**Hand-over after the visit to the regional forest-fire service**

They watch for smoke from towers and lose whole valleys behind ridges. They want an unmanned battery-electric aeroplane that takes off and lands vertically in a forest clearing and patrols in wing-borne flight. We would build ten a year.

What they need:

- 90 minutes of cruise at 65 km/h, plus three minutes of hovering per flight.
- It flies on packs they already own, two at a time: 21.6 V, 16 Ah, 74 × 135 × 88 mm, 1.7 kg each. Together that is 43.2 V. One person changes them in the clearing.
- Take-off mass at most 15 kg, span at most 3.5 m.
- It travels in a van. Taken apart, no piece may exceed 1.8 × 1.5 × 0.6 m. Two people rig it with hand tools.
- It carries their smoke camera (50 × 50 × 43 mm, 138 g, C-mount, USB 3) with a 12 mm lens, looking forward and 20° down. Their computer comes too: a 100 × 80 mm board, 12 V, 20 W.
- Touchdown at up to 0.6 m/s, sometimes on one side first.
- Nothing that turns may strike the ground, even if somebody opens a throttle while it is parked.
- One switch on the outside kills all drives. A separate radio link can also cut the motors.
- It stands in full sun all summer. Dust and grass fly up at every landing.

Money: they will sign if making and bought parts stay under €14,000 each, with no more than €6,000 of tooling in the first year.

Our side: we are a small prototype workshop for plastics, wood and light metal. We cannot lay up glass or carbon laminates, and one fitter does the assembly.

**Design reasoning**

## What two packs allow

The packs hold 2 × 21.6 V × 16 Ah = 691 Wh. I size everything at the 15 kg limit.

- **Cruise:** at a lift-to-drag ratio of 12, drag is 15 × 9.81 / 12 = 12.3 N. At 18 m/s that is 221 W. With 64% drive efficiency and 35 W for equipment it comes to 380 W, or 570 Wh in 90 minutes.
- **Hover:** four 660 mm rotors carry 36.8 N each. Ideal power is 244 W each, so about 1.6 kW in all at 60% efficiency. Three minutes take 81 Wh.

About 40 Wh remain. Cruise drag therefore decides most arguments below.

## Hovering and cruising with different propellers

| Layout | Verdict |
|---|---|
| Multicopter | 1.6 kW for 90 minutes is 2.4 kWh, 3.5 times the packs |
| Tilting rotors | No separate cruise motor, but every tilt hinge and actuator is loaded in transition, and one failure loses the aircraft |
| Four fixed lift rotors and a pusher | Chosen. Nothing tilts; the price is about 1.4 kg of lift drives carried idle |

Each rotor gives up to 62 N, so total thrust is 248 / 147 = 1.7 times the limit weight. The rotors hang under two booms 605 mm either side of the centre, 1,000 mm apart lengthwise. That leaves 340 mm between front and rear discs. The nose stays free for the camera.

Span is 3.0 m and area about 0.84 m². At 15 kg and 65 km/h the lift coefficient is 147 / (200 × 0.84) = 0.88, which a 10% flat-bottomed section can hold.

## A pusher that reaches below the skids

The pusher axis is 166 mm above the ground.

| Pusher | Result |
|---|---|
| 12 in | Clears the ground by 14 mm, but its smaller disc costs about 33 W: 49 Wh a flight, more than the reserve |
| 19 in on longer legs | Adds weight, drag and height |
| 19 in folding, locked out near the ground | Chosen |

The blade tips run at 243 mm radius, 77 mm below the skids. At rest a silicone ring folds the blades aft. A laser sensor in the belly holds a normally open relay in the pusher's only throttle lead. It opens below 3 m, and also when the sensor is covered, unplugged or unpowered. The estimated 3.5 s of coasting at 0.6 m/s uses 2.1 m, with at least 2.6 m under the disc. The autopilot must descend no faster than that from 3 m down. This must be tested.

## Booms, spar and the step between them

Each boom is one undrilled 22 × 1 carbon tube. The rear rotor at full thrust bends it with 62 N × 320 mm = 20 N m where it leaves the saddle: 60 MPa on 331 mm³. The motors are held by split clamps, so no hole weakens the 1 mm wall.

A 25 × 15 × 1.5 carbon box spar takes wing bending. At 3 g each half-wing lifts 221 N at 0.67 m, about 144 N m at the wing bolts: 202 MPa. A 25 × 1 tube with 45° plies takes boom torque. With only the rear rotor pulling, that is 62 × 0.592 = 37 N m, or 42 MPa in shear.

Spar and boom overlap by about 8 mm in height, so the spar stops short and a 7075 joiner steps over the boom into the outer panel. The outer panel bends it with 112 N × 0.38 m = 43 N m. Its 11.8 mm square neck sees 156 MPa, against a yield of about 500 MPa.

An inverted V-tail closes the booms into a frame and needs two control surfaces instead of three.

## Where it comes apart

The wing parts just outboard of the booms, with one bolt a side. Once the nose is off, the centre wing with its booms lifts off the pod after four M5 bolts and measures 1.59 × 1.29 m without rotors. With the tail left on it would be 1.78 m, leaving 20 mm for padding, so the tail slides off two clamped stubs.

## Skins without laminate

Printed nylon wing skins, 1.2 mm thick, would weigh about 1.2 kg and need many joints. ASA formed to 0.8 mm weighs about 0.85 kg, stands sunlight and needs only cheap plugs. It is limp, so a foam grid holds it about every 30 mm.

| Pieces | Material | Process, and what it asks |
|---|---|---|
| Pod shells, wing and tail skins | ASA | Thermoformed; pod parted at its widest line, with draft |
| Cores | Rigid foam | Routed from two sides |
| Bulkheads, longerons, ribs, webs, trays | Plywood | Laser-cut; notched to locate each other |
| Nose, wing root, saddles, fairings, tail joints, control surfaces | PA12 | Powder-printed; hollow, with ways out for powder |
| Brackets, horns, plates | 6061 | Laser-cut, then drilled |
| Stubs, hub, lens hood | 6061 | Turned |
| Motor clamps, yoke; joiners | 6061; 7075 | Milled from bar |
| Legs | 42CrMo4 | Tube bent soft, then hardened |

Straight carbon is bought as tube or rod and cut to length.

## Landing on two legs

The touchdown energy is ½ × 15 × 0.6² = 2.7 J. A 12 × 1 steel leg with a 153 mm lever has a stiffness of about 90 N/mm. If two legs take it all while the rotors still carry the weight, each sees 494 N: 76 N m on 88 mm³, or 860 MPa. Soft tube would stay bent; hardened tube, at about 1,200 MPa yield, springs back.

With both packs and the nose off, the centre of gravity lies about 290 mm up and only 15 mm ahead of a plain foot's end, so the aircraft would tip back at 3°. Heels of 65 mm make that 80 / 290, or about 15°, enough for a clearing that slopes by 10°. At 494 N a heel is stressed most halfway along, by 16 N m on 683 mm³: 24 MPa, about half of what PA12 stands. The feet serve front and rear alike, so all four have heels.

## Torque, axis by axis

| Axis | Needs | Has, rated / peak |
|---|---|---|
| Lift rotor | About 1.05 N m at 13.5 kg, 2.0 at 62 N (estimate) | 1.1 / 2 N m |
| Pusher | About 0.6 N m in cruise (estimate) | 0.8 / 1.4 N m |
| Flap | 200 Pa × 0.04 m² × 34 mm = 0.27 N m | At least 0.52 / 1.3 N m through its long horn |
| Aileron | 200 Pa × 0.038 m² × 25 mm = 0.19 N m | 0.3 / 0.75 N m |

The ruddervators need less than the ailerons. At 15 kg the lift motors hover slightly above their rating, for minutes only. At 62 N their peak torque has no margin: thrust and winding heat must be measured on a bench, and a shortfall means larger motors. Lift motors run on 6802 bearings, the pusher on 696. Lowered flaps and ailerons would enter the rear rotor discs, so their corners are cropped to 15 mm clearance.

## Current, leads and air

A fused solid-state switch, opened by a button on the left wing tip, feeds the power board. On the pod's side, a hand would reach that button only between the running rotors' discs; at the tip it stays about 520 mm from the nearest one. The arming button sits on the other tip, since it makes the motors live while the hand is still there. A backup receiver breaks all five throttle leads with relays of its own and is fed from the power board, so that it still works when the autopilot hangs. The relays open only on command, so a lost link does not stop the motors in flight; the cut is tried before each flight. Wing leads pass two plugs with 40 A poles under the wing root, in slack loops, so the wing can be lifted and then unplugged. Power leads run outside the boom tubes; only the tail servo leads run inside. The lift controllers sit in the rotor draught. Pod air enters a sunken belly inlet through foam and leaves under the pusher motor.

## Building and servicing

The plywood frame is bonded into the lower shell, then come legs, battery tray, upper shell, pusher motor and equipment tray. The centre wing is threaded on its spar and bolted down. Booms, tail, outer panels, packs and nose follow, with propellers last. Control surfaces turn on dry pins and come off singly.

## Check against the brief

| Target | Verdict |
|---|---|
| 90 min at 65 km/h, 3 min hover | Not shown yet: 651 of 691 Wh by calculation, a reserve of only 6% on estimated drag, without climb or cold and aged packs; cruise power and usable energy are to be tested. The autopilot is set to turn back while the packs still hold the way home and a landing |
| Customer's packs, changed by one person | Size and change met, one at a time; the customer must still say whether the packs' protection boards allow series use, 38 A in hover and 110 A at peak. With both out it tips back only at about 15°, thanks to the heels on its feet |
| 15 kg | First estimate 12 kg; the pieces add up to an estimated 13.5 kg, since plastic and foam outweigh laminate; to be weighed |
| Span 3.5 m | Met: 3.0 m |
| 1.8 × 1.5 × 0.6 m, hand tools | Met: largest piece 1.59 × 1.29 m, rotors unscrewed; the tallest, the tail, is 0.44 m high |
| Camera and computer | Met: 20° down; the 12 V outlet gives 36 W, and computer, camera and modem take 28 W |
| 0.6 m/s touchdown | Not met yet: the legs hold by calculation, but with 494 N on one end of a leg beam the outermost M3 screw presses on the 4 mm plywood with 925 N, or 77 MPa, and plywood bears only about 50 MPa. The bulkheads need aluminium plates glued on at these screws; then the bonded pod is to be tested |
| No ground strike | Partly met: the lift rotors stay about 270 mm up, but the pusher is kept safe by interlock and not by clearance; to be tested before each flight. Whether that will do has to be asked of the customer; if not, the legs must be more than 77 mm longer. A relay stuck closed would defeat it, so the autopilot reads the throttle behind the relay and refuses to arm if a signal gets through on the ground; a diode in that lead keeps the autopilot from driving the pusher past the relay |
| Outside switch, radio cut | Met: the button is on the left wing tip, clear of the discs, and the radio cut works without the autopilot |
| Sun, dust | ASA, paint and filter; open motor windings and the unfiltered air outlet to be tested. Heat in the parked pod is still to be worked out for packs, electronics and glue |
| €14,000, €6,000 tooling | Not costed: prices for parts and tooling, and the one fitter's hours for ten a year, are needed before we offer. Plugs instead of moulds, stock carbon tube and laser-cut frames serve it |

Weak spots still open: the centre of gravity lies at about 35% of the mean chord, a little far aft, and the thin skins need a load test. Pitch stability has to be worked out before it flies. If the power button's lead breaks in flight, all drives stop, so this lead must be doubled before release; with the aileron servo's three cores that takes seven poles, so the six-pole wing plug must be replaced by a larger one. Two root plugs alike could be crossed and would exchange left and right drives, so plug and socket change places on the right, and crossed leads do not fit. Control directions and the order of the lift motors are still checked after every rigging.

design.py (build123d, millimetres) builds the pieces and their assembly, and ends with product, the parts list, where each made piece names the folder of its shop programs. Its other words: bodies: what moves as one, the first standing still; joins: how the copies of a body hold; joints: a tree, each at 0 in the pose drawn; stops: copies that meet at the end of a range; loops: pins that close a linkage; springs: their two ends; cables: drawn only; order: each copy with the way it comes from, and how far; show: about six seconds of the product at work; yearly: how many are made in a year; spec: the ratings, loads, sizes and flows of such a product; drives: what moves each axis; balances: it walks, flies, swims or balances. Part 1 of 4:

FILE: design.py
"""Lift-plus-cruise drone for forest-fire patrol: high wing, twin booms, four underslung rotors, inverted V-tail, pod with a folding pusher.

x runs along the left wing, y aft, z up."""
import math
from bisect import bisect
from collections import namedtuple
from functools import cache
from itertools import accumulate

from build123d import *


# ---------------------------------------------------------------- skeleton
SPAN = 3000
BOOM_X, BOOM_Z = 605, 321
FRONT_ROTOR_Y, REAR_ROTOR_Y = -375, 625
THRUST_Z = 166
WING_Y, WING_Z, CHORD = -25, 324.5, 325
INCIDENCE, DIHEDRAL = 2.5, 1.8
ROOT_HALF, SADDLE_HALF, TIP_LENGTH = 95, 28, 240
TAIL_Y, TAIL_CHORD, TAIL_THICK, TAIL_SLOPE = 1100, 138, 15, 34
TAIL_STUB, TAIL_LENGTH, TAIL_HINGE = 30, 680, 100
APEX_STUB = BOOM_X / math.cos(math.radians(TAIL_SLOPE)) - TAIL_STUB - TAIL_LENGTH
APEX_Z = BOOM_Z + BOOM_X * math.tan(math.radians(TAIL_SLOPE))

# ---------------------------------------------------------------- walls and bond lines
SKIN, SHELL, PRINT_WALL, SURFACE_WALL, TIP_WALL, SADDLE_WALL, END_WALL, RIB, FRAME = 0.8, 1.2, 1.2, 0.9, 1, 1.6, 2, 3, 4
BOND, RIM_BOND, SKIN_BOND, SHELL_BOND, POD_DRAFT = 0.15, 0.1, 0.15, 0.2, 3
SLIDE_PLAY = 0.4  # where joiner and stub slide by hand into sintered seats

# ---------------------------------------------------------------- pod, fairings
# y, half width, belly, widest line, shoulder, ridge above the shoulder, ridge spread, fullness above and below
POD = [
    (-458, 10, 128, 138, 149, 1, 5, 2, 2),
    (-430, 30, 113, 141, 184, 7, 13, 2, 2),
    (-390, 55, 96, 146, 222, 17, 20, 2.1, 2.2),
    (-340, 80, 80, 157, 251, 24, 27, 2.3, 2.7),
    (-280, 100, 69, THRUST_Z, 269, 31, 32, 2.6, 3.4),
    (-229, 109, 67, THRUST_Z, 278, 37, 34, 2.9, 4),
    (-140, 115, 68, THRUST_Z, 287, 51, 36, 3.3, 4.5),
    (-50, 116, 69, THRUST_Z, 292, 62, 37, 3.5, 4.5),
    (70, 116, 70, THRUST_Z, 293, 55, 37, 3.5, 4.5),
    (160, 114, 71, THRUST_Z, 292, 54, 33, 3.3, 4.5),
    (235, 110, 72, THRUST_Z, 290, 48, 27, 3, 4.5),
    (310, 100, 77, THRUST_Z, 285, 12, 20, 2.7, 3.9),
    (380, 84, 90, THRUST_Z, 272, 1, 16, 2.4, 3),
    (460, 63, 109, THRUST_Z, 240, 0, 14, 2.2, 2.4),
    (540, 43, 123, THRUST_Z, 209, 0, 12, 2, 2),
    (600, 31, 135, THRUST_Z, 197, 0, 12, 2, 2),
]
NOSE_TIP_Y, POD_END_Y, POD_END_R = POD[0][0], POD[-1][0], POD[-1][1]
SEAM_Y, SEAM_KNEE_Z, SEAM_RAKE, SEAM_TOP_Y, SEAM_GAP = -229, 216, 34.5, -50, 0.5
SHELL_STATIONS = range(-278, 660, 19)  # the shells are shaped past both ends, then trimmed
BOOM = [
    (-492, 3, 317, 320, 323, 0, 9, 2, 2),
    (-478, 10, 312, 320, 329, 0, 9, 2, 2.2),
    (-450, 18, 307, 321, 337, 0, 9, 2.2, 2.6),
    (-420, 23, 305, 321, 343, 0, 9, 2.5, 3),
    (-385, 25, 305, 322, 348, 0, 9, 2.6, 3.4),
    (-330, 25, 305, 326, 352, 0, 9, 2.7, 3.2),
    (-250, 25, 305, 329, 354, 0, 9, 2.8, 3),
    (-70, 24, 305, 329, 354, 0, 9, 2.8, 3),
    (70, 24, 305, 327, 356, 0, 9, 2.8, 3),
    (200, 20, 305, 323, 346, 0, 9, 2.4, 2.6),
    (270, 16, 305, 321, 341, 0, 9, 2.4, 2.1),
    (305, 14, 307, 321, 339, 0, 9, 2.4, 2),
]
SADDLE_FRONT_Y, SADDLE_REAR_Y = -70, BOOM[-1][0]
NACELLE = [
    (435, 13, 308, 321, 339, 0, 9, 2.4, 2),
    (480, 16, 307, 321, 343, 0, 9, 2.4, 2),
    (530, 19, 307, 321, 346, 0, 9, 3, 2.2),
    (600, 24, 305, 321, 346, 0, 9, 3.2, 4),
    (645, 24, 305, 321, 344, 0, 9, 3.2, 4),
    (672, 18, 307, 321, 339, 0, 9, 2.4, 2.6),
    (700, 13, 308, 321, 334, 0, 9, 2, 2),
]

# ---------------------------------------------------------------- aerofoils: a flat-bottomed wing 10% thick, a slab-sided tail
NOSE_HEIGHT, CAMBER, FLAT_FROM, EDGE = 0.03, 0.21, 0.3, 1.2
TAIL_FLAT_FROM = 0.2
# x, leading edge, trailing edge
TIP = [(0, 58, 280), (70, 68, 272), (135, 84, 261), (187, 103, 248), (221, 123, 233), (TIP_LENGTH, 148, 210)]
TIP_STATIONS = range(0, TIP_LENGTH + 1, 10)


def wing_foil(u, chord, upper):
    """Height over the flat underside at the share u of the chord."""
    if upper:
        return chord * (1 - u) * (NOSE_HEIGHT + CAMBER * math.sqrt(u)) + EDGE * u
    return chord * NOSE_HEIGHT * max(0, 1 - math.sqrt(u / FLAT_FROM)) ** 3


def tail_foil(u, chord, upper):
    aft = max(0, (u * chord - TAIL_HINGE) / (chord - TAIL_HINGE))
    half = TAIL_THICK / 2 * (1 - max(0, 1 - math.sqrt(u / TAIL_FLAT_FROM)) ** 2) - (TAIL_THICK - EDGE) / 2 * aft
    return TAIL_THICK / 2 + (half if upper else -half)


WING = Location((0, WING_Y, WING_Z), (-INCIDENCE, 0, 0))
# A panel runs along its own x from the end where its cable enters; nose and tail are its edges at both ends, pin_z the height of its hinge.
Panel = namedtuple("Panel", "name surface sides place length nose tail foil hinge pin_z")
CENTRE = Panel("Centre", "Flap", ("left", "right"), WING * Pos(ROOT_HALF, 0, 0), BOOM_X - SADDLE_HALF - ROOT_HALF, (0, 0), (CHORD, CHORD), wing_foil, 240, 5)
OUTER = Panel("Outer", "Aileron", ("left", "right"), WING * Location((BOOM_X + SADDLE_HALF, 0, 0), (0, -DIHEDRAL, 0)),
              SPAN / 2 - TIP_LENGTH - BOOM_X - SADDLE_HALF, (0, TIP[0][1]), (CHORD, TIP[0][2]), wing_foil, CENTRE.hinge, CENTRE.pin_z)
TAIL = Panel("Tail", "Ruddervator", ("right", "left"), Location((-BOOM_X, TAIL_Y, BOOM_Z), (0, -TAIL_SLOPE, 0)) * Pos(TAIL_STUB, 0, -TAIL_THICK / 2),
             TAIL_LENGTH, (0, 0), (TAIL_CHORD, TAIL_CHORD), tail_foil, TAIL_HINGE, TAIL_THICK / 2)

# ---------------------------------------------------------------- wing and tail structure
SPAR_Y, SPAR_Z, SPAR_W, SPAR_WALL, CENTRE_SPAR_H, OUTER_SPAR_H = 108, 4, 15, 1.5, 25, 15
SPAR_END_X, TIP_SPIGOT = BOOM_X - 13, 25
TORQUE_D, TORQUE_WALL, TORQUE_Y, TORQUE_Z, TORQUE_SPIGOT = 25, 1, 57, 16, 35
JOINER_PLAY, JOINER_IN, JOINER_OUT, JOINER_BOLT_X, JOINER_SEAT_Z = 0.1, 80, 90, BOOM_X + 9, 30
JOINER_T = SPAR_W - 2 * (SPAR_WALL + JOINER_PLAY)
JOINER_LOW, JOINER_HIGH = SPAR_Z + SPAR_WALL + JOINER_PLAY, SPAR_Z + CENTRE_SPAR_H - SPAR_WALL - JOINER_PLAY
JOINER_STEP_Z, JOINER_STEP_X = 13.2, (BOOM_X + 6, BOOM_X + 14)
TAIL_SPAR_D, TAIL_SPAR_Y, TAIL_SPIGOT, TAIL_DOWEL_Y = 10, 22, 13, 72
DOWEL_D, DOWEL_L, DOWEL_AFT, DOWEL_DROP = 4, 20, 11, 1
WEB_AHEAD, WEB_LAP_Z, SKIN_AHEAD, SKIN_SHORT = 18, 6.5, 5.5, 0.3
WING_DOWEL_D, WING_DOWEL_Z, WING_DOWEL_OUT, WING_DOWEL_L, LEAD_IN = 6, 12, 13, 80, 1.5
WING_DOWEL_Y = OUTER.hinge - WEB_AHEAD - WING_DOWEL_D / 2 - RIM_BOND
# The middle hinge locates a control surface; END_GAP leaves each half 2.2 mm for sintering scatter and heat.
KNUCKLE_R, SURFACE_GAP, END_GAP, ROTOR_CLEAR, POWDER_D, POWDER_PITCH = 4.5, 1.2, 3, 15, 7, 55
HINGE_PIN_D, HINGE_PIN_L, PIN_HEAD_D, PIN_HEAD_T, PIN_SEAT, PIN_POCKET_W, PIN_POCKET_L, KEEPER_BACK = 3, 16, 5, 1, 9, 5.4, 18.5, 3.3
KEEPER_L, KEEPER_PILOT_D, KEEPER_PILOT_L, KEEPER_LEAN, KEEPER_WELL_D, KEEPER_WELL_L = 4.5, 1.7, 6.8, 45, 4.8, 12
BUSH_D, BUSH_BORE, BUSH_FLANGE_D, BUSH_FLANGE_T = 5, 3.05, 7, 0.8
WING_PLUG_Y, WING_PLUG_W, WING_PLUG_H, WING_PLUG_L, LANE_Z = 148, 16, 8, 10, 15
TAIL_LANE, WING_LANE, LANE_TOP, CHANNEL_W, CHANNEL_R = (34, 60), (132, 160), 20, 12, 5.5
NOSE_STRIP, STRINGER, WING_STRINGERS, TAIL_STRINGER = 9, 4, (130, 162, 193), 56
ROOT_WINDOW_Y, ROOT_WINDOW_Z, ROOT_WINDOW_L, ROOT_WINDOW_H = 160, 13, 72, 16
ROOT_PLUG_X, ROOT_PLUG_Y, ROOT_PLUG_W, ROOT_PLUG_L, ROOT_PLUG_H, ROOT_SOCKET_H, JACK_PITCH = 9, 158, 12.5, 69.3, 21, 6, 63.5  # D-sub shell size C

# ---------------------------------------------------------------- servo bay, shared by all six control surfaces
HORN_INBOARD, TAIL_HORN_X, HORN_R, HORN_T, HORN_TAIL, HORN_NOTCH_W, HORN_NOTCH_L = 20, 58, 16, 2, 22, 5, 26
BAY_AHEAD, BAY_MID_X, BAY_L, BAY_W, BAY_CORNER, BAY_LEDGE = 45.5, -16.5, 59, 47, 4, 3
BAY_FLOOR = SKIN + SKIN_BOND
EYE_D, FLAP_EYE, FLAP_THROW = 2.04, (6, -27.5), 75  # the flap's long horn turns 75 degrees of its servo into 40
SERVO_SIDE, SERVO_T, SERVO_X, SERVO_Z, SERVO_AXIS_Y, SERVO_LUG_Y, SERVO_LUG_T, SERVO_LEAD_Y = 30, 10, -19, 7.5, -7.5, 18.5, 1.5, -10
COVER_T, COVER_SCREWS = 1, [(BAY_MID_X - 24, 0), (BAY_MID_X + 24, 0)]
SERVO_SCREWS = [(SERVO_X, -SERVO_LUG_Y), (SERVO_X, SERVO_LUG_Y)]
PUSHROD_D, PUSHROD_L, PUSHROD_X, PUSHROD_LEG, PUSHROD_BEND, PUSHROD_THREAD = 2, BAY_AHEAD - SERVO_AXIS_Y, 5.5, 10, 4, 4

# ---------------------------------------------------------------- booms and lift drives
# Each boom is one undrilled carbon tube from the front motor to the tail, bonded through its saddle; the power leads run outside it.
TUBE_D, TUBE_WALL = 22, 1
TUBE_BORE, TUBE_SEAT = TUBE_D - 2 * TUBE_WALL, TUBE_D + 2 * BOND
TUBE_Y, SADDLE_SEATS, DRAIN_D = (-410, 1049), [(SADDLE_FRONT_Y, -40), (18, 94), (265, SADDLE_REAR_Y)], 4
STUB_L, STUB_SPIGOT, STUB_BORE, GROOVE_Y, GROOVE_D, GROOVE_W = 46, 30, 17, 1060, 20, 4
PINCH_Z, PINCH_HALF, SLIT_W, SLIT_L, GRIP_L = BOOM_Z - 11.7, 10, 1.5, 36, 24
PLUG_THREAD, PLUG_L, SOCKET_L, SOCKET_FLANGE = 8, 22, 12, 2
DUCT_W, DUCT_TOP, DUCT_WALL, DUCT_LAP, PORT_W, PORT_H, PORT_Z = 11, BOOM_Z + 15.2, 1, 5, 20, 9, 341
SLEEVE_D, SLEEVE_FRONT_Y, BOOM_END_Y, BUMPER_Y = 26, 1050, 1288, 1205
MOTOR_Z, MOTOR_D, MOTOR_BASE_D, MOTOR_H, MOTOR_PCD = 306, 78, 52, 20, 40
MOTOR_HOLE = MOTOR_PCD / 2 * math.sqrt(0.5)
CLAMP_W, CLAMP_T, CLAMP_GAP, CLAMP_HOLE_D = 38, 9, 0.5, 4.3
ROTOR_R, ROTOR_PITCH, ROTOR_HUB_D, ROTOR_HUB_H, ROTOR_PCD, ROTOR_PLATE_T = 330, 216, 36, 8, 20, 2
ROTOR_ANGLES = (30, 30, 39, 122)
# radius, chord, sweep
ROTOR_BLADE = [(10, 22, 0), (30, 31, 0), (60, 47, 2), (100, 57, 3), (150, 55, 3), (210, 45, 2), (270, 33, 2), (310, 22, 4), (ROTOR_R, 9, 8)]
ESC_L, ESC_W, ESC_H, ESC_SEAT, BULLET_ROOM = 60, 25, 11, 13.2, 28
FRONT_ESC_Y, FRONT_ESC_Z, REAR_ESC_Y = -270, 329, 545

# ---------------------------------------------------------------- pusher
PUSHER = Plane((0, POD_END_Y, THRUST_Z), (1, 0, 0), (0, 1, 0)).location
RING_L, RING_BORE, RING_PCD, PUSHER_PCD, FIREWALL_T = 8, 46, 52, 26, 3
RING_R = [POD_END_R - SHELL - SHELL_BOND, POD_END_R - SHELL - SHELL_BOND + RING_L * (POD[-2][1] - POD_END_R) / (POD_END_Y - POD[-2][0])]
SHAFT_D, SHAFT_FLAT, HUB_D, HUB_Z, HUB_L, HUB_SCREW_R, SET_SCREW_Z = 6, 2.5, 22, 6, 16, 7.5, 5
YOKE_T, YOKE_W, YOKE_PIVOT, YOKE_END, YOKE_ANGLE, PIVOT_D = 11, 15, 30, 6, -104, 3.1
BLADE_ROOT_W, BLADE_ROOT_R, BLADE_HEEL, PUSHER_PITCH, BLADE_FOLD = 8, 5.5, 7.5, 305, 4.5
BAND_CORD, HOOK_D, HOOK_X, HOOK_Z = 2, 3, -11.5, 13.5
HOOK = Vector(HOOK_X, 0, HOOK_Z).rotate(Axis.Y, -BLADE_FOLD) + (YOKE_PIVOT, 0, 0)
BAND_HALF, BAND_R = HOOK.X, (HOOK_D + BAND_CORD) / 2
# distance from the pivot, chord, sweep
PUSHER_BLADE = [(3, 7, 0), (16, 8, 0), (40, 22, 0), (75, 33, 0), (115, 35, 0), (160, 28, 0), (195, 18, 1), (213, 7, 3)]

# ---------------------------------------------------------------- landing gear
FOOT_X, FRONT_LEG_Y, REAR_LEG_Y = 217, -210, 222
FOOT_W, FOOT_L, FOOT_H, SKID_D, SKID_Z, SKID_SHORT = 30, 32, 29, 6, 14, 7
HEEL_L, HEEL_W, HEEL_ROOT_H, HEEL_END_H = 65, 16, 24, 8
LEG_D, LEG_WALL, LEG_Z, LEG_START, LEG_KNEE, LEG_R, LEG_ANGLE, LEG_SHIN = 12, 1, 84, 24, 90, 100, 41, 74
BEAM, BEAM_HALF, BEAM_BORE, LEG_BOLTS, LEG_BOLT_D = 16, 64, 12.2, (31, 46), 3.3

# ---------------------------------------------------------------- pod frame and equipment
BULKHEAD_Y = [FRONT_LEG_Y + BEAM / 2, 60, REAR_LEG_Y - BEAM / 2 - FRAME, 400]
BAY_HALF, FLOOR_Z, EAR, TONGUE_W, SPINE_H = 77, 96, 7, 36, 26
LONGERON_W, LONGERON_T, LONGERON_LAP, LONGERON_Y = 10, 6, 3, (-218, 560)
RAIL_X, RAIL_W, RAIL_T, TRAY_Z, TRAY_SCREW_Y = 83, 10, 4, 202, -188
RAIL_Y = (BULKHEAD_Y[0], BULKHEAD_Y[2] + FRAME)
DECK_Z, PACK_Z = TRAY_Z + RIB, FLOOR_Z + FRAME
BRACKET_W, BRACKET_H, BRACKET_Z, WING_BOLT_X, WING_BOLT_SEAT = 12, 14, 306, 17.5, 329
BRACKET_ARM = [(26, 0), (37, -13), (66, -34), (66, -46), (55, -46), (25, -BRACKET_H)]
BRACKET_SCREWS = [(-60, -40), (0, -BRACKET_H / 2), (60, -40)]
LINER_D, LINER_BORE, LINER_FOOT_D, LINER_FOOT_H, WING_WASHER_D, WING_WASHER_T = 8, 5.3, 11, 3, 15, 1
WING_BOLT_Y = [y - BRACKET_W / 2 for y in BULKHEAD_Y[1:3]]
WING_BOLTS = [(x, y) for y in WING_BOLT_Y for x in (WING_BOLT_X, -WING_BOLT_X)]
# The packs lie on the nose bulkhead and reach into the nose; this brings the centre of gravity to about a third of the mean chord.
PACK_W, PACK_L, PACK_H, PACK_Y, STRAP_W, STRAP_T, STOP_TENON, STOP_LAP = 74, 135, 88, -190, 20, 1.5, 28, 8
SPINE_TENONS = (-240, -165, -60, 25)
PACK_X = (PACK_W + FRAME) / 2 + 0.2
BOARD_L, BOARD_W, BOARD_T, BOARD_Y, BOARD_CORNER, BOARD_HOLE_D = 140, 90, 1.6, 160, 3, 3.2
SPACER_D, SPACER_BORE, SPACER_H = 7, 3.2, 6
BOARD_HOLES = [(x, y) for x in (-65, 65) for y in (-40, 40)]
# plus and minus pad of each power outlet, and the first pin of each regulator's outlet, on the power board
BOARD_PADS = {"battery": ((20, 33), (34, 33)), "pusher": ((-30, 36), (-37.2, 36)),
              "front left": ((60, 4), (60, 11.2)), "rear left": ((60, 22), (60, 29.2)),
              "front right": ((-60, 4), (-60, 11.2)), "rear right": ((-60, 22), (-60, 29.2))}
BOARD_OUTLETS = {name: (-42 + 24 * k, -38) for k, name in enumerate(("computer", "autopilot", "backup", "right servos", "left servos"))}
COMPUTER_AT, COMPUTER_L, COMPUTER_W = (-20, -136), 100, 80
COMPUTER_HOLES = [(x, y) for x in (-45, 45) for y in (-35, 35)]
POSTS = [(x, BOARD_Y + y) for x, y in BOARD_HOLES] + [(COMPUTER_AT[0] + x, COMPUTER_AT[1] + y) for x, y in COMPUTER_HOLES]
AUTOPILOT_Y, AUTOPILOT_L, AUTOPILOT_W, AUTOPILOT_H, PAD, PAD_T = 72, 94, 44, 14, 15, 5
# x, y, length, width and height of the cased units; each has a lug at both ends
UNITS = {"Data link": (-42, -42, 66, 46, 14), "Traffic radio": (48, -50, 50, 30, 12), "Backup link": (55, 14, 32, 24, 10),
         "Airspeed sensor": (55, -150, 26, 18, 12), "Main switch": (0, 16, 46, 56, 18)}
LUG, LUG_T = 4.5, 2

# ---------------------------------------------------------------- fittings on the pod
PITOT_Z, PITOT_TIP_Y, PITOT_D, PITOT_L, NOSE_PLUG = POD[0][3], -653, 6, 222, 16
HOLDER_D, HOLDER_TIP_D, HOLDER_L, HOLDER_LAND, HOLDER_SPIGOT_D = 20, 10, 10, 1, 12
PROBE_D, PROBE_Y, PROBE_Z, PROBE_L = 7, -459, 153, 26
CAMERA = Location((0, -378, 92), (-70, 0, 0))  # looks 20 degrees down; its z points back along the lens, its y down
HOOD_D, HOOD_BORE, HOOD_L, WINDOW_D, WINDOW_T = 42, 37.5, 38, 40, 2
CAMERA_BACK, CAMERA_SIDE, CAMERA_L, CAMERA_PLATE_T, CAMERA_HOLES, CAMERA_POSTS = 56, 50, 43, 2, 40, [(-35, -8), (35, -8)]
LATCH_Y, LATCH_Z, LATCH_H, LATCH_T, LATCH_SCREWS, STAND_OFF, LATCH_SPIGOT_D = (-268, -192), 158, 19, 2, (-257, -210), 0.8, 8
# the seat of a button's collar, in the wing tip's frame
BUTTON_AT, BUTTON_THREAD, BEZEL, COLLAR_L, COLLAR_D, COLLAR_SPIGOT_D = (40, 140, 22.5), 12, 16, 5, 28, 18
GNSS_Y, GNSS_Z, GNSS_D, GNSS_SCREW_X = 5, 356, 68, 15
GNSS_LOOP_Y, GNSS_LOOP_Z = -40, (290, 262)
HATCH_Y, HATCH_L, HATCH_W, HATCH_R, HATCH_LEDGE, HATCH_COAMING, HATCH_PAD = 311, 138, 112, 12, 5, 8, (-0.4, 2)
HATCH_SCREWS = [HATCH_Y + way * (HATCH_L / 2 - 6) for way in (-1, 1)]
SENSOR_Y, SENSOR_W, SENSOR_L, SENSOR_H, SENSOR_R, SENSOR_PLAY = 345, 30, 20, 14, 3, 0.3
SENSOR_SEAT, SENSOR_BOSS_D, SENSOR_HOLE_L, SENSOR_SCREWS = 9, 9, 7, [(-21, 0), (21, 0)]
SENSOR_LENS_D, SENSOR_PITCH, SENSOR_SOCKET_H = 10, 13, 2

UP = (Align.CENTER, Align.CENTER, Align.MIN)
DOWN = (Align.CENTER, Align.CENTER, Align.MAX)


# ================================================================ outer bodies
def block(x0, x1, y0, y1, z0, z1):
    return Solid.make_box(x1 - x0, y1 - y0, z1 - z0, Plane((x0, y0, z0)))


def rod(d, start, end):
    way = Vector(end) - Vector(start)
    return Solid.make_cylinder(d / 2, way.length, Plane(Vector(start), z_dir=way))


def cone(d0, d1, start, end):
    way = Vector(end) - Vector(start)
    return Solid.make_cone(d0 / 2, d1 / 2, way.length, Plane(Vector(start), z_dir=way))


def upright(outline):
    return Solid.extrude(outline, (0, 0, THRUST_Z - 20))


def lines(*points):
    return [Edge.make_line(a, b) for a, b in zip(points, points[1:])]


def other_hand(piece):
    with BuildPart() as part:
        add(piece)
        mirror(about=Plane.YZ, mode=Mode.REPLACE)
    return part.part


def eased(rows, y):
    """The row at y, on curves that pass through the given rows and never overshoot them."""
    rates = [[(v - u) / (b[0] - a[0]) for u, v in zip(a, b)] for a, b in zip(rows, rows[1:])]
    slopes = [rates[0], *([2 * p * q / (p + q) if p * q > 0 else 0 for p, q in zip(a, b)] for a, b in zip(rates, rates[1:])), rates[-1]]
    if not rows[0][0] < y < rows[-1][0]:
        end = -(y > rows[0][0])
        return [v + rate * (y - rows[end][0]) for v, rate in zip(rows[end], rates[end])]
    k = bisect([r[0] for r in rows], y) - 1
    h = rows[k + 1][0] - rows[k][0]
    t = (y - rows[k][0]) / h
    return [(1 + 2 * t) * (1 - t) ** 2 * a + t * (1 - t) ** 2 * h * p + t * t * (3 - 2 * t) * b + t * t * (t - 1) * h * q
            for a, b, p, q in zip(rows[k], rows[k + 1], slopes[k], slopes[k + 1])]


def side_lean(rows, y):
    """The pod's flat sides lean in from the parting line for draft; its round ends need none."""
    return math.tan(math.radians(POD_DRAFT)) * (eased(rows, y)[-1] - 2) / (max(r[-1] for r in rows) - 2) * (rows is POD)


def arch_points(rows, y, upper, count):
    """Evenly spaced points over the upper or lower half of a body's section, from +x to -x."""
    _, half, belly, mid, shoulder, ridge, spread, above, below = eased(rows, y)
    high, power, ridge = (shoulder - mid, above, ridge) if upper else (belly - mid, below, 0)
    lean, fine = side_lean(rows, y), []
    for k in range(241):
        c, s = math.cos(k * math.pi / 240), math.sin(k * math.pi / 240)
        r = (abs(c) ** power + abs(s) ** power) ** (-1 / power)
        x = (half - lean * abs(high) * r * s) * r * c
        fine.append((x, y, mid + r * s * (high + ridge * math.exp(-(x / spread) ** 2))))
    run = [0, *accumulate(math.dist(a, b) for a, b in zip(fine, fine[1:]))]
    spots = [(bisect(run, s := run[-1] * k / count) - 1, s) for k in range(1, count)]
    between = [[a + (b - a) * (s - run[i]) / (run[i + 1] - run[i]) for a, b in zip(fine[i], fine[i + 1])] for i, s in spots]
    return [Vector(*p) for p in (fine[0], *between, fine[-1])]


def arch(rows, y, upper, inset=0.0, rim=0.0):
    """Half a section, inset square to the body's surface; its ends stop rim short of the widest line."""
    count, way = (24 if rows is POD else 12), (1 if upper else -1)
    points = arch_points(rows, y, upper, count)
    first, last = (Vector(-side_lean(rows, y), 0, z).normalized() for z in (way, -way))
    if inset:
        along = [Vector(0, 0, way), *((b - a).normalized() for a, b in zip(points, points[2:])), Vector(0, 0, -way)]
        outward = [Vector(t.Z, 0, -t.X) * way for t in along]
        fore, aft = arch_points(rows, y - 1, upper, count), arch_points(rows, y + 1, upper, count)
        points = [p - n * inset * math.hypot(1, (b - a).dot(n) / 2) for p, n, a, b in zip(points, outward, fore, aft)]
    points[0], points[-1] = (p + Vector(0, 0, way * rim) for p in (points[0], points[-1]))
    step = (points[1] - points[0]).length
    return Edge.make_spline(points, [first * step, last * step], parameters=list(range(count + 1)), scale=False)


def ring(rows, y, inset=0.0):
    return Wire([arch(rows, y, True, inset), arch(rows, y, False, inset)])


def stations(y0, y1, step=22):
    count = max(round((y1 - y0) / step), 5)
    return [y0 + (y1 - y0) * k / count for k in range(count + 1)]


def hull(rows, y0, y1, inset=0.0, step=22):
    return Solid.make_loft([ring(rows, y, inset) for y in stations(y0, y1, step)])


def pod_half_shell(upper):
    """The pod is parted along its widest line"""
    sections = []
    for y in SHELL_STATIONS:
        outer, inner = arch(POD, y, upper, 0, RIM_BOND), arch(POD, y, upper, SHELL, RIM_BOND)
        sections.append(Wire([outer, Edge.make_line(outer @ 1, inner @ 1), inner, Edge.make_line(inner @ 0, outer @ 0)]))
    return Solid.make_loft(sections).split(Plane.XZ.offset(-SEAM_Y), Keep.BOTTOM).split(Plane.XZ.offset(RIM_BOND - POD_END_Y), Keep.TOP)


def pod_side(y, z):
    """The plane that touches the pod's left side at y, z; its normal points out."""
    def at(y, z):
        _, half, belly, mid, shoulder, _, _, above, below = eased(POD, y)
        high, power = (shoulder - mid, above) if z > mid else (belly - mid, below)
        return Vector((half - side_lean(POD, y) * abs(z - mid)) * (1 - abs((z - mid) / high) ** power) ** (1 / power), y, z)
    aft = at(y + 1, z) - at(y - 1, z)
    return Plane(at(y, z), aft, aft.cross(at(y, z + 1) - at(y, z - 1)))


SEAM = Plane(Location((0, SEAM_Y, SEAM_KNEE_Z), (SEAM_RAKE, 0, 0)))
SEAT = Plane(WING)


def edges_at(panel, x):
    """Leading and trailing edge of a panel at x."""
    return [a + (b - a) * x / panel.length for a, b in (panel.nose, panel.tail)]


def height(panel, x, y, upper=True):
    nose, tail = edges_at(panel, x)
    return panel.foil((y - nose) / (tail - nose), tail - nose, upper)


def flank(foil, x, nose, tail, upper, end, inset=0.0, rim=0.0):
    """The edges of one side of an aerofoil, from its nose back to y = end."""
    chord, way = tail - nose, (1 if upper else -1)
    curved = foil is wing_foil and upper
    last = (end - nose) / chord if curved else FLAT_FROM if foil is wing_foil else TAIL_FLAT_FROM
    at = lambda s: Vector(x, nose + chord * s * s, foil(s * s, chord, upper))
    points = []
    for k in range(13):
        s = math.sqrt(last) * k / 12
        t = (at(s + 1e-7) - at(s)).normalized()
        points.append(at(s) + (Vector(0, t.Z * (k < 12), -t.Y) * (way * inset) if k else Vector(0, inset, way * rim)))
    corners = [] if curved else [y for y in (TAIL_HINGE,) if foil is tail_foil and y < end] + [end]
    straight = [Vector(x, y, foil((y - nose) / chord, chord, upper) - way * inset) for y in corners]
    return [Edge.make_spline(points, parameters=list(range(13))), *lines(points[-1], *straight)]


def aerofoil(foil, x, nose, tail, inset=0.0, end=None):
    top, under = (flank(foil, x, nose, tail, upper, end or tail, inset) for upper in (True, False))
    return Wire([*top, Edge.make_line(top[-1] @ 1, under[-1] @ 1), *under])


def plank(panel, x0, x1, inset=0.0, end=None):
    """A length of a panel's root section."""
    return Solid.extrude(Face(aerofoil(panel.foil, x0, *edges_at(panel, 0), inset, end)), (x1 - x0, 0, 0))


# ================================================================ wing and tail panels
def horn_x(panel):
    return TAIL_HORN_X if panel is TAIL else panel.length / 2 - HORN_INBOARD


def bay(panel):
    return Pos(horn_x(panel), panel.hinge - BAY_AHEAD, 0)


def rib_x(panel, k):
    """Three ribs to a panel carry the hinge; foam cores fill the bays between them."""
    return (panel.length - RIB) * k / 2


def horn_eye(panel):
    return FLAP_EYE if panel is CENTRE else (0, -HORN_R)


def linkage(panel):
    """At rest: how far the servo's arm leans aft, and the pushrod's slope."""
    reach = Vector(PUSHROD_L, panel.pin_z - SERVO_Z) + horn_eye(panel)
    arm = math.atan2(reach.Y, reach.X) - math.acos((HORN_R ** 2 + reach.length ** 2 - PUSHROD_L ** 2) / (2 * HORN_R * reach.length))
    return math.degrees(arm) + 90, math.degrees(math.asin((reach.Y - HORN_R * math.sin(arm)) / PUSHROD_L))


def pin_seats(panel, inner):
    """Where the heads of a surface half's hinge pins bear; x points along each pin, toward its rib."""
    end, middle = RIB + END_GAP + PIN_SEAT, (panel.length + RIB) / 2 + SURFACE_GAP + PIN_SEAT
    return [Location((x, panel.hinge, panel.pin_z), (0, 0, turn)) for x, turn in ([(end, 180)] if inner else [(middle, 180), (panel.length - end, 0)])]


def thin_roof(panel, seat):
    return height(panel, seat.position.X, panel.hinge) < panel.pin_z + PIN_POCKET_W / 2 + KEEPER_L


def keeper_seat(panel, seat):
    """Where a keeper screw's head bears; z points along the screw. At the aileron's thin outer end it leans aft, so its point stays inside"""
    lean, aside = (KEEPER_LEAN, PIN_HEAD_D / 2) if thin_roof(panel, seat) else (0, 0)
    return seat * Rot(-lean, 0, 0) * Pos(-KEEPER_BACK, aside, PIN_POCKET_W / 2)


def pin_relief(panel, x):
    """Room for the tip of a hinge pin in the piece next to a panel's end."""
    return rod(HINGE_PIN_D + 1.5, (x - 4, panel.hinge, panel.pin_z), (x + 4, panel.hinge, panel.pin_z))


@cache
def skin(panel, upper):
    sections = []
    for x in (SKIN_SHORT, panel.length - SKIN_SHORT):
        outer, inner = (flank(panel.foil, x, *edges_at(panel, x), upper, panel.hinge - SKIN_AHEAD, inset, SKIN_BOND / 2) for inset in (0, SKIN))
        sections.append(Wire([*outer, Edge.make_line(outer[-1] @ 1, inner[-1] @ 1), *inner[::-1], Edge.make_line(inner[0] @ 0, outer[0] @ 0)]))
    with BuildPart() as part:
        add(Solid.make_loft(sections, ruled=True))
        if not upper:
            with BuildSketch():
                with Locations(bay(panel) * Pos(BAY_MID_X, 0)):
                    RectangleRounded(BAY_L, BAY_W, BAY_CORNER)
                with Locations((horn_x(panel), panel.hinge)):
                    SlotOverall(HORN_NOTCH_L, HORN_NOTCH_W, rotation=90)
            extrude(amount=2 * SKIN, both=True, mode=Mode.SUBTRACT)
    return part.part


def rib(panel, k):
    x, inset, web_y = rib_x(panel, k) + RIB, SKIN + SKIN_BOND, panel.hinge - WEB_AHEAD
    nose, tail = edges_at(panel, x)
    with BuildPart() as part:
        with BuildSketch():
            add(Plane.YZ.to_local_coords(Face(aerofoil(panel.foil, 0, nose, tail, inset, panel.hinge))))
            with Locations((panel.hinge, panel.pin_z)):
                Circle(KNUCKLE_R)
                Circle((BUSH_D + BOND) / 2, mode=Mode.SUBTRACT)
            with Locations((web_y + RIB / 2, 0)):
                Rectangle(RIB + 2 * BOND, 2 * WEB_LAP_Z, mode=Mode.SUBTRACT)
            if panel is TAIL:
                with Locations((TAIL_SPAR_Y, panel.pin_z)):
                    Circle(TAIL_SPAR_D / 2 + BOND, mode=Mode.SUBTRACT)
                with Locations((TAIL_DOWEL_Y, panel.pin_z)):
                    Circle(DOWEL_D / 2 + BOND, mode=Mode.SUBTRACT)
                with Locations((sum(TAIL_LANE) / 2, panel.pin_z)):
                    SlotOverall(TAIL_LANE[1] - TAIL_LANE[0], 7, mode=Mode.SUBTRACT)
            else:
                spar_h = CENTRE_SPAR_H if panel is CENTRE else OUTER_SPAR_H
                with Locations((SPAR_Y, SPAR_Z + spar_h / 2)):
                    Rectangle(SPAR_W + 2 * BOND, spar_h + 2 * BOND, mode=Mode.SUBTRACT)
                plugged, margin = panel is OUTER and k == 0, 5
                for y0, y1 in [(nose + 18, SPAR_Y - 16)] * (panel is OUTER) + [(SPAR_Y + 16, web_y - 27)] * (not plugged):
                    window = Polygon(*((y, height(panel, x, y, upper) + (-margin if upper else margin)) for y, upper in ((y0, False), (y1, False), (y1, True), (y0, True))), align=None, mode=Mode.PRIVATE)
                    add(window.face().fillet_2d(3, window.vertices()), mode=Mode.SUBTRACT)
                if plugged:
                    with Locations((WING_PLUG_Y, LANE_Z)):
                        Rectangle(WING_PLUG_W + 2 * BOND, WING_PLUG_H + 2 * BOND, mode=Mode.SUBTRACT)
                    with Locations((WING_DOWEL_Y, WING_DOWEL_Z - (x - RIB / 2) * math.tan(math.radians(DIHEDRAL)))):
                        Circle(WING_DOWEL_D / 2 + BOND, mode=Mode.SUBTRACT)
                if panel is CENTRE:
                    with Locations((TORQUE_Y, TORQUE_Z)):
                        Circle(TORQUE_D / 2 + BOND, mode=Mode.SUBTRACT)
        extrude(amount=RIB)
    return part.part


def rear_spar(panel):
    """The web that closes the torsion box; it is half-lapped with the hinge ribs."""
    inset = SKIN + SKIN_BOND
    top = [(x, height(panel, x, panel.hinge - WEB_AHEAD + RIB) - inset) for x in (panel.length, 0)]
    with BuildPart() as part:
        with BuildSketch():
            Polygon((0, inset), (panel.length, inset), *top, align=None)
            with Locations(*((rib_x(panel, k) + RIB / 2, WEB_LAP_Z - BOND) for k in range(3))):
                Rectangle(RIB + 2 * BOND, 30, align=(Align.CENTER, Align.MIN), mode=Mode.SUBTRACT)
        extrude(amount=RIB)
    return part.part


def core_ends(panel, inner):
    """The tail's cores stop short of the servo frame and the apex dowel."""
    k = 0 if inner else 1
    x0, x1 = rib_x(panel, k) + RIB + BOND, rib_x(panel, k + 1) - BOND
    return (max(x0, TAIL_HORN_X + BAY_MID_X + BAY_L / 2 + BAY_LEDGE + 1), min(x1, TAIL_LENGTH - DOWEL_L / 2 - 1)) if panel is TAIL else (x0, x1)


def core_back(panel):
    return panel.hinge - WEB_AHEAD - BOND


def core_groove(panel):
    """y, z and radius of the bed for a round tube."""
    return {"Centre": (TORQUE_Y, TORQUE_Z, TORQUE_D / 2 + BOND), "Tail": (TAIL_SPAR_Y, TAIL.pin_z, TAIL_SPAR_D / 2 + BOND)}.get(panel.name)


def core_channels(panel, inner):
    """Start, end, width and top of each channel in a core's underside."""
    x0, x1 = (x + way * CHANNEL_W for x, way in zip(core_ends(panel, inner), (-1, 1)))
    along = lambda y, width, top, start=x0, end=x1: (Vector(start, y), Vector(end, y), width, top)
    bay_x, bay_y = horn_x(panel) + BAY_MID_X - BAY_L / 2 - BAY_LEDGE - 1, panel.hinge - BAY_AHEAD
    channels = {}
    if panel is CENTRE:
        channels = {"spar": along(SPAR_Y, SPAR_W + 2 * BOND, SPAR_Z + CENTRE_SPAR_H + BOND), "harness": along(sum(WING_LANE) / 2, WING_LANE[1] - WING_LANE[0], LANE_TOP)}
        if inner:
            channels["servo lead"] = along(bay_y + SERVO_LEAD_Y, CHANNEL_W, TAIL_THICK, end=bay_x + CHANNEL_W)
    if panel is OUTER:
        channels = {"spar": along(SPAR_Y, SPAR_W + 2 * BOND, SPAR_Z + OUTER_SPAR_H + BOND), "button lead": along(BUTTON_AT[1], CHANNEL_W, LANE_Z)}
        if inner:
            channels["plug"] = along(WING_PLUG_Y, WING_PLUG_W + 2, LANE_TOP, end=2 * WING_PLUG_L)
            channels["servo lead"] = (Vector(0, WING_PLUG_Y), Vector(bay_x + CHANNEL_W, bay_y + SERVO_LEAD_Y), CHANNEL_W, LANE_Z + 2)
            channels["dowel"] = along(WING_DOWEL_Y + 5, CHANNEL_W + WING_DOWEL_D, WING_DOWEL_Z + WING_DOWEL_D / 2 + 1, end=WING_DOWEL_L)
    if inner and panel is not TAIL:
        channels["servo bay"] = along(bay_y + CHANNEL_R, BAY_W + 2 * (BAY_LEDGE + CHANNEL_R + 1), TAIL_THICK, start=bay_x)
    return channels


def core_windows(panel, inner):
    """The outlines of the windows between a core's stringers."""
    def gaps(x):
        nose, spar, back = edges_at(panel, x)[0] + NOSE_STRIP - STRINGER / 2, SPAR_Y - (SPAR_W + STRINGER) / 2 - BOND, core_back(panel) + CHANNEL_W
        aft, bays = [SPAR_Y + (SPAR_W - STRINGER - 1) / 2, *WING_STRINGERS, back], (3 if inner else 2)
        if panel is OUTER:
            rows = [[nose + (spar - nose) * k / bays for k in range(bays + 1)], aft]
        else:
            y, _, r = core_groove(panel)
            rows = [[y + r + STRINGER / 2, TAIL_STRINGER, back]] if panel is TAIL else [[nose, y - r - STRINGER / 2], [y + r + STRINGER / 2, spar], aft]
        return [((x, a + STRINGER / 2), (x, b - STRINGER / 2)) for row in rows for a, b in zip(row, row[1:])]
    x0, x1 = core_ends(panel, inner)
    windows = [Face(Wire.make_polygon([*root[::-1], *tip])) for root, tip in zip(gaps(x0 + STRINGER), gaps(x1 - STRINGER))]
    return [window.fillet_2d(CHANNEL_R, window.vertices()) for window in windows]


@cache
def core(panel, inner):
    """A grid of rigid foam: it backs the skins' seam at the nose, ties them to the spars, and holds them every 30 mm against buckling"""
    with BuildPart() as part:
        add(Solid.make_loft([aerofoil(panel.foil, x, *edges_at(panel, x), SKIN + SKIN_BOND, core_back(panel)) for x in core_ends(panel, inner)], ruled=True))
        add([upright(window) for window in core_windows(panel, inner)], mode=Mode.SUBTRACT)
        for start, end, width, top in core_channels(panel, inner).values():
            with BuildSketch(Plane((start + end) / 2, end - start, (0, 0, 1))):
                RectangleRounded((end - start).length, width, CHANNEL_R)
            extrude(amount=top, mode=Mode.SUBTRACT)
        if core_groove(panel):
            y, z, r = core_groove(panel)
            with BuildSketch(Plane.YZ):
                with Locations((y, 0)):
                    SlotCenterToCenter(2 * z, 2 * r, rotation=90)
            extrude(amount=panel.length, mode=Mode.SUBTRACT)
    return part.part


def surface_section(panel, x, inset):
    """A control surface's section: its nose is round about the hinge, so the gaps to the skins stay narrow."""
    tail = edges_at(panel, x)[1]
    end = tail - (tail - panel.hinge) / 7 * bool(inset)
    big, small = height(panel, x, panel.hinge) - panel.pin_z - inset, panel.pin_z - inset
    polar = lambda r, a: Vector(x, panel.hinge + r * math.cos(math.radians(a)), panel.pin_z + r * math.sin(math.radians(a)))
    top = [Vector(x, y, height(panel, x, y) - inset) for y in (panel.hinge, (panel.hinge + end) / 2, end)]
    return Wire([Edge.make_spline(top, parameters=[0, 1, 2]), *lines(top[-1], Vector(x, end, height(panel, x, end, False) + inset), polar(small, 270)),
                 Edge.make_three_point_arc(*(polar(small, a) for a in (270, 230, 190))), Edge.make_line(polar(small, 190), polar(big, 135 - 5 * inset)),
                 Edge.make_three_point_arc(*(polar(big, a) for a in (135 - 5 * inset, 110, 90)))])


def rotor_room(panel, more=0):
    """Lowered, flap and aileron pass through the rear rotor's plane, so their corners are cropped clear of its disc"""
    return panel.place.inverse() * rod(2 * (ROTOR_R + ROTOR_CLEAR + more), (BOOM_X, REAR_ROTOR_Y, 0), (BOOM_X, REAR_ROTOR_Y, APEX_Z))

@cache
def surface(panel, inner):
    """Half of a flap, aileron or ruddervator; the halves meet at the middle hinge"""
    span = lambda x0, x1, inset: Solid.make_loft([surface_section(panel, x, inset) for x in (x0, x1)], ruled=True)
    mid, end, notch = panel.length / 2, RIB + END_GAP, RIB / 2 + SURFACE_GAP
    x0, x1 = (end, mid) if inner else (mid, panel.length - end)
    cheek = HORN_T / 2 + END_WALL
    cells = [(x0 + END_WALL, horn_x(panel) - cheek), (horn_x(panel) + cheek, mid - notch - END_WALL)] if inner else [(mid + notch + END_WALL, x1 - END_WALL)]
    seats, pocket = pin_seats(panel, inner), PIN_POCKET_W / 2
    wall = pocket + PRINT_WALL
    roof = lambda seat: wall if height(panel, seat.position.X, panel.hinge) > panel.pin_z + wall + RIB else wall + RIB
    knuckles = [seat * solid for seat in seats for solid in (block(-PIN_POCKET_L - PRINT_WALL, PIN_SEAT, -wall, wall, -10, roof(seat)), rod(5.5, (-KEEPER_BACK, 0, 0), (-KEEPER_BACK, 0, 9)))]
    knuckles += [keeper_seat(panel, seat) * rod(KEEPER_WELL_D + 2 * PRINT_WALL, (0, 0, -KEEPER_WELL_L), (0, 0, KEEPER_WELL_L)) for seat in seats if thin_roof(panel, seat)]
    with BuildPart() as part:
        add(span(x0, x1, 0))
        add([span(a, b, SURFACE_WALL) - rotor_room(panel, END_WALL) - knuckles for a, b in cells], mode=Mode.SUBTRACT)
        # Each hinge pin is laid in a pocket from below and pushed home dry; a screw behind its head keeps it there.
        for seat in seats:
            keeper, hollow = keeper_seat(panel, seat), seat * block(-PIN_POCKET_L, 0, -pocket, pocket, -10, pocket)
            if thin_roof(panel, seat):
                hollow = hollow.split(Plane(keeper), Keep.BOTTOM) + keeper * rod(KEEPER_WELL_D, (0, 0, -KEEPER_WELL_L), (0, 0, 0))
            add([hollow, seat * rod(BUSH_BORE, (0, 0, 0), (HINGE_PIN_L, 0, 0)), keeper * rod(KEEPER_PILOT_D, (0, 0, 0), (0, 0, KEEPER_PILOT_L))], mode=Mode.SUBTRACT)
        if inner:
            add(pin_relief(panel, mid - notch), mode=Mode.SUBTRACT)
        # The powder is blown out through a row of holes in the nose, inside the hinge gap.
        for a, b in cells:
            with BuildSketch(Plane.XZ.offset(-panel.hinge)):
                with Locations(((a + b) / 2 if b - a > POWDER_PITCH else b - POWDER_D, TAIL.pin_z)):
                    with GridLocations(POWDER_PITCH, 0, max(1, int((b - a - PIN_POCKET_L) / POWDER_PITCH)), 1):
                        Circle(POWDER_D / 2)
            extrude(amount=WEB_AHEAD, mode=Mode.SUBTRACT)
        with BuildSketch(Plane.YZ.offset(x0 if inner else x1)):
            with Locations((panel.hinge + DOWEL_AFT + 2, panel.pin_z)):
                SlotOverall(14, 4.5 if panel is TAIL else POWDER_D - 1)
        extrude(amount=END_WALL + 1, both=True, mode=Mode.SUBTRACT)
        add(rotor_room(panel), mode=Mode.SUBTRACT)
        add(block(mid - notch, mid + notch, 0, panel.hinge + KNUCKLE_R + 2, -1, 30), mode=Mode.SUBTRACT)
        with BuildSketch(Plane.YZ.offset(mid)):
            with Locations((panel.hinge + DOWEL_AFT, panel.pin_z - DOWEL_DROP)):
                Circle(DOWEL_D / 2 + BOND)
        extrude(amount=DOWEL_L, both=True, mode=Mode.SUBTRACT)
        if inner:
            with BuildSketch(Plane.YZ.offset(horn_x(panel))):
                with Locations((panel.hinge, panel.pin_z)):
                    Polygon((-10, -10), (HORN_TAIL + BOND, -10), (HORN_TAIL + BOND, 1 + BOND), (1, 4 + BOND), (-10, 4 + BOND), align=None)
            extrude(amount=HORN_T / 2 + BOND, both=True, mode=Mode.SUBTRACT)
    return part.part


def make_centre_upper_skin():
    return skin(CENTRE, upper=True)


def make_centre_lower_skin_left():
    return skin(CENTRE, upper=False)


def make_centre_lower_skin_right():
    return other_hand(skin(CENTRE, upper=False))


def make_centre_hinge_rib():
    return rib(CENTRE, 0)


def make_centre_inner_core_left():
    return core(CENTRE, inner=True)


def make_centre_inner_core_right():
    return other_hand(core(CENTRE, inner=True))


def make_centre_outer_core():
    return core(CENTRE, inner=False)


def make_centre_rear_spar():
    return rear_spar(CENTRE)


def make_flap_inner_left():
    return surface(CENTRE, inner=True)


def make_flap_inner_right():
    return other_hand(surface(CENTRE, inner=True))


def make_flap_outer_left():
    return surface(CENTRE, inner=False)


def make_flap_outer_right():
    return other_hand(surface(CENTRE, inner=False))


def make_outer_upper_skin_left():
    return skin(OUTER, upper=True)


def make_outer_upper_skin_right():
    return other_hand(skin(OUTER, upper=True))


def make_outer_lower_skin_left():
    return skin(OUTER, upper=False)


def make_outer_lower_skin_right():
    return other_hand(skin(OUTER, upper=False))


def make_outer_rib_a():
    return rib(OUTER, 0)


def make_outer_rib_c():
    return rib(OUTER, 1)


def make_outer_rib_e():
    return rib(OUTER, 2)


def make_outer_inner_core_left():
    return core(OUTER, inner=True)


def make_outer_inner_core_right():
    return other_hand(core(OUTER, inner=True))


def make_outer_outer_core_left():
    return core(OUTER, inner=False)


def make_outer_outer_core_right():
    return other_hand(core(OUTER, inner=False))


def make_outer_rear_spar():
    return rear_spar(OUTER)


def make_aileron_inner_left():
    return surface(OUTER, inner=True)


def make_aileron_inner_right():
    return other_hand(surface(OUTER, inner=True))


def make_aileron_outer_left():
    return surface(OUTER, inner=False)


def make_aileron_outer_right():
    return other_hand(surface(OUTER, inner=False))


def make_tail_upper_skin():
    return skin(TAIL, upper=True)


def make_tail_lower_skin_right():
    return skin(TAIL, upper=False)


def make_tail_lower_skin_left():
    return other_hand(skin(TAIL, upper=False))


def make_tail_hinge_rib():
    return rib(TAIL, 0)


def make_tail_inner_core():
    return core(TAIL, inner=True)


def make_tail_outer_core():
    return core(TAIL, inner=False)


def make_tail_rear_spar():
    return rear_spar(TAIL)


def make_ruddervator_inner_right():
    return surface(TAIL, inner=True)


def make_ruddervator_inner_left():
    return other_hand(surface(TAIL, inner=True))


def make_ruddervator_outer_right():
    return surface(TAIL, inner=False)


def make_ruddervator_outer_left():
    return other_hand(surface(TAIL, inner=False))


@cache
def make_wing_tip_left():
    rows = [eased(TIP, x) for x in TIP_STATIONS]
    room = Solid.make_loft([aerofoil(wing_foil, x, nose, tail, TIP_WALL, tail - 15) for x, nose, tail in rows[:-2]])
    sleeve = block(0, TIP_SPIGOT, SPAR_Y - SPAR_W / 2 - END_WALL, SPAR_Y + SPAR_W / 2 + END_WALL, -1, 40)
    with BuildPart() as part:
        add(Solid.make_loft([aerofoil(wing_foil, *row) for row in rows]))
        add(room - [sleeve, block(-1, END_WALL, 0, CHORD, -1, 40)], mode=Mode.SUBTRACT)
        with BuildSketch(Plane.YZ):
            with Locations((SPAR_Y, SPAR_Z + OUTER_SPAR_H / 2)):
                Rectangle(SPAR_W + 2 * BOND, OUTER_SPAR_H + 2 * BOND)
            with Locations((160, 10)):
                SlotOverall(60, 10)
        extrude(amount=TIP_SPIGOT + 1, mode=Mode.SUBTRACT)
        add(pin_relief(OUTER, 0), mode=Mode.SUBTRACT)
        # a flat seat for the button's collar
        with Locations(BUTTON_AT):
            Cylinder(COLLAR_D / 2, 6, align=DOWN)
            Cylinder(COLLAR_SPIGOT_D / 2 + BOND, 20, mode=Mode.SUBTRACT)
    return part.part


def make_wing_tip_right():
    return other_hand(make_wing_tip_left())


def ahead_of_seam(gap):
    """All that lies on the nose's side of the stepped seam."""
    rake = math.radians(SEAM_RAKE)
    knee, top = ((y - gap, SEAM_KNEE_Z + gap / 2 + (y - SEAM_Y) * math.tan(rake)) for y in (SEAM_Y, SEAM_TOP_Y))
    corners = [(knee[0], 0), knee, top, (top[0], 400), (-600, 400), (-600, 0)]
    return Solid.extrude(Face(Wire.make_polygon([(-200, y, z) for y, z in corners])), (400, 0, 0))


NOSE_PEG, PEG_D, PEG_TAPER = (Vector(0, SEAM_TOP_Y - 20, 333), Vector(0, SEAM_TOP_Y + 6, 333)), 6, 5


def torque_rod(d, x0, x1):
    return WING * rod(d, (x0, TORQUE_Y, TORQUE_Z), (x1, TORQUE_Y, TORQUE_Z))


def make_wing_root():
    """The centre of the wing: it carries spar and torque tube, the four wing bolts, the harness socket and plug, the ridge of the pod and the satellite antenna."""
    room = plank(CENTRE, END_WALL - ROOT_HALF, ROOT_HALF - END_WALL, PRINT_WALL, CHORD - 20)
    web_y = CENTRE.hinge - WEB_AHEAD
    walls = [block(-ROOT_HALF, ROOT_HALF, SPAR_Y - SPAR_W / 2 - 1.5, SPAR_Y + SPAR_W / 2 + 1.5, -1, 40), block(-ROOT_HALF, ROOT_HALF, web_y + 1, web_y + RIB, -1, 40)]
    walls += [block(x - 1.5, x + 1.5, WING_BOLT_Y[0] - WING_Y, SPAR_Y, -1, 40) for x in (WING_BOLT_X, -WING_BOLT_X)]
    walls += [block(-1, 1, SPAR_Y, web_y + RIB, -1, 40), block(-2 * ROOT_PLUG_X, 2 * ROOT_PLUG_X, SPAR_Y, ROOT_PLUG_Y + ROOT_PLUG_L / 2 + 3, -1, RIB)]
    columns = [rod(WING_WASHER_D + 4, (x, y, BRACKET_Z), (x, y, GNSS_Z + 9)) for x, y in WING_BOLTS] + [rod(10, (x, GNSS_Y, BRACKET_Z), (x, GNSS_Y, GNSS_Z)) for x in (GNSS_SCREW_X, -GNSS_SCREW_X)]
    columns += [torque_rod(TORQUE_D + 3, way * (ROOT_HALF - 20), way * ROOT_HALF) for way in (1, -1)]
    ridge = hull(POD, -100, 70).split(SEAT.offset(RIDGE_LIFT), Keep.TOP) - ahead_of_seam(0)
    with BuildPart() as part:
        add(WING * plank(CENTRE, -ROOT_HALF, ROOT_HALF))
        add(ridge)
        with Locations((0, GNSS_Y, GNSS_Z)):
            Cylinder(GNSS_D / 2 - 9, 20, align=DOWN)
        add(WING * (room - walls) - columns, mode=Mode.SUBTRACT)
        with Locations(*((x, y, BRACKET_Z + LINER_FOOT_H) for x, y in WING_BOLTS)):
            Cylinder(LINER_FOOT_D / 2, WING_BOLT_SEAT - BRACKET_Z - LINER_FOOT_H, align=UP)
            Cylinder((LINER_D + BOND) / 2, 60, align=UP, mode=Mode.SUBTRACT)
        with Locations(*((x, y, WING_BOLT_SEAT) for x, y in WING_BOLTS)):
            Cylinder(WING_WASHER_D / 2 + 0.3, 40, align=UP, mode=Mode.SUBTRACT)
        with Locations((GNSS_SCREW_X, GNSS_Y, GNSS_Z - 5), (-GNSS_SCREW_X, GNSS_Y, GNSS_Z - 5)):
            Cylinder(3.4 / 2, 12, mode=Mode.SUBTRACT)
            Cylinder(3.5, 40, align=DOWN, mode=Mode.SUBTRACT)
        with Locations((0, GNSS_Y, GNSS_Z)):
            Cylinder(4, 50, align=DOWN, mode=Mode.SUBTRACT)
        with BuildSketch(WING * Plane.YZ.location):
            with Locations((SPAR_Y, SPAR_Z + CENTRE_SPAR_H / 2)):
                Rectangle(SPAR_W + 2 * BOND, CENTRE_SPAR_H + 2 * BOND)
            with Locations((255, 8)):
                SlotOverall(30, 7)
        extrude(amount=ROOT_HALF, both=True, mode=Mode.SUBTRACT)
        # The leads leave by a window in each end wall; the centre web stays whole, because it ties the rear wing bolts to the spar
        with BuildSketch(*(WING * Plane.YZ.offset(x).location for x in (ROOT_HALF, -ROOT_HALF))):
            with Locations((ROOT_WINDOW_Y, ROOT_WINDOW_Z)):
                RectangleRounded(ROOT_WINDOW_L, ROOT_WINDOW_H, 3)
        extrude(amount=END_WALL + 1, both=True, mode=Mode.SUBTRACT)
        add([torque_rod(TORQUE_D + 2 * BOND, -ROOT_HALF, ROOT_HALF), *(WING * pin_relief(CENTRE, x) for x in (ROOT_HALF, -ROOT_HALF))], mode=Mode.SUBTRACT)
        add(rod(PEG_D + 0.4, NOSE_PEG[0], NOSE_PEG[1] + (0, PEG_TAPER + 1, 0)), mode=Mode.SUBTRACT)
        add(cone(PEG_D + 8, PEG_D, NOSE_PEG[0], NOSE_PEG[1] - (0, 5, 0)), mode=Mode.SUBTRACT)
        with BuildSketch(WING * Pos(0, ROOT_PLUG_Y)):
            with GridLocations(2 * ROOT_PLUG_X, 0, 2, 1):
                RectangleRounded(ROOT_PLUG_W - 3 + 2 * BOND, JACK_PITCH - 8 + 2 * BOND, 2)
        extrude(amount=RIB + 1, both=True, mode=Mode.SUBTRACT)
    return part.part


def make_wing_bolt_liner():
    """Bonded in the root, it takes the wing bolt's preload (4 N m); the nylon lies between its foot and a wide washer"""
    with BuildPart() as part:
        Cylinder(LINER_D / 2, WING_BOLT_SEAT - BRACKET_Z, align=UP)
        chamfer(part.edges().sort_by(Axis.Z)[-1], 0.3)
        Cylinder(LINER_FOOT_D / 2, LINER_FOOT_H, align=UP)
        Hole(LINER_BORE / 2)
    return part.part


def make_wing_joiner():
    """It carries the dihedral, steps over the boom tube, and bends before a spar breaks."""
    kink, rise = OUTER.place.position.X - JOINER_BOLT_X, math.tan(math.radians(DIHEDRAL))
    start, end = SPAR_END_X - JOINER_IN - JOINER_BOLT_X, kink + JOINER_OUT
    neck = JOINER_LOW + OUTER_SPAR_H - 2 * (SPAR_WALL + JOINER_PLAY)
    step, heel = (x - JOINER_BOLT_X for x in JOINER_STEP_X)
    with BuildPart() as part:
        with BuildSketch() as outline:
            Polygon((start, JOINER_STEP_Z), (step, JOINER_STEP_Z), (heel, JOINER_LOW), (kink, JOINER_LOW), (end, JOINER_LOW + JOINER_OUT * rise), (end, neck + JOINER_OUT * rise),
                    (kink - 4, neck - 4 * rise), (kink - 12, JOINER_HIGH), (start, JOINER_HIGH), align=None)
            fillet([v for v in outline.vertices() if min(abs(v.X - step), abs(v.X - kink + 4)) < 1], 7)
            chamfer(outline.vertices().group_by(Axis.X)[0] + outline.vertices().group_by(Axis.X)[-1], 1)
            with Locations(*((start + 11 + 12 * k, (JOINER_STEP_Z + JOINER_HIGH) / 2) for k in range(5))):
                Circle(4, mode=Mode.SUBTRACT)
        extrude(amount=JOINER_T)
        with Locations(Location((0, JOINER_HIGH, JOINER_T / 2), (-90, 0, 0))):
            Hole(4 / 2)
    return part.part


def make_hinge_bush():
    with BuildPart() as part:
        Cylinder(BUSH_D / 2, RIB, align=UP)
        chamfer(part.edges().sort_by(Axis.Z)[-1], 0.3)
        Cylinder(BUSH_FLANGE_D / 2, BUSH_FLANGE_T, align=DOWN)
        Hole(BUSH_BORE / 2)
    return part.part
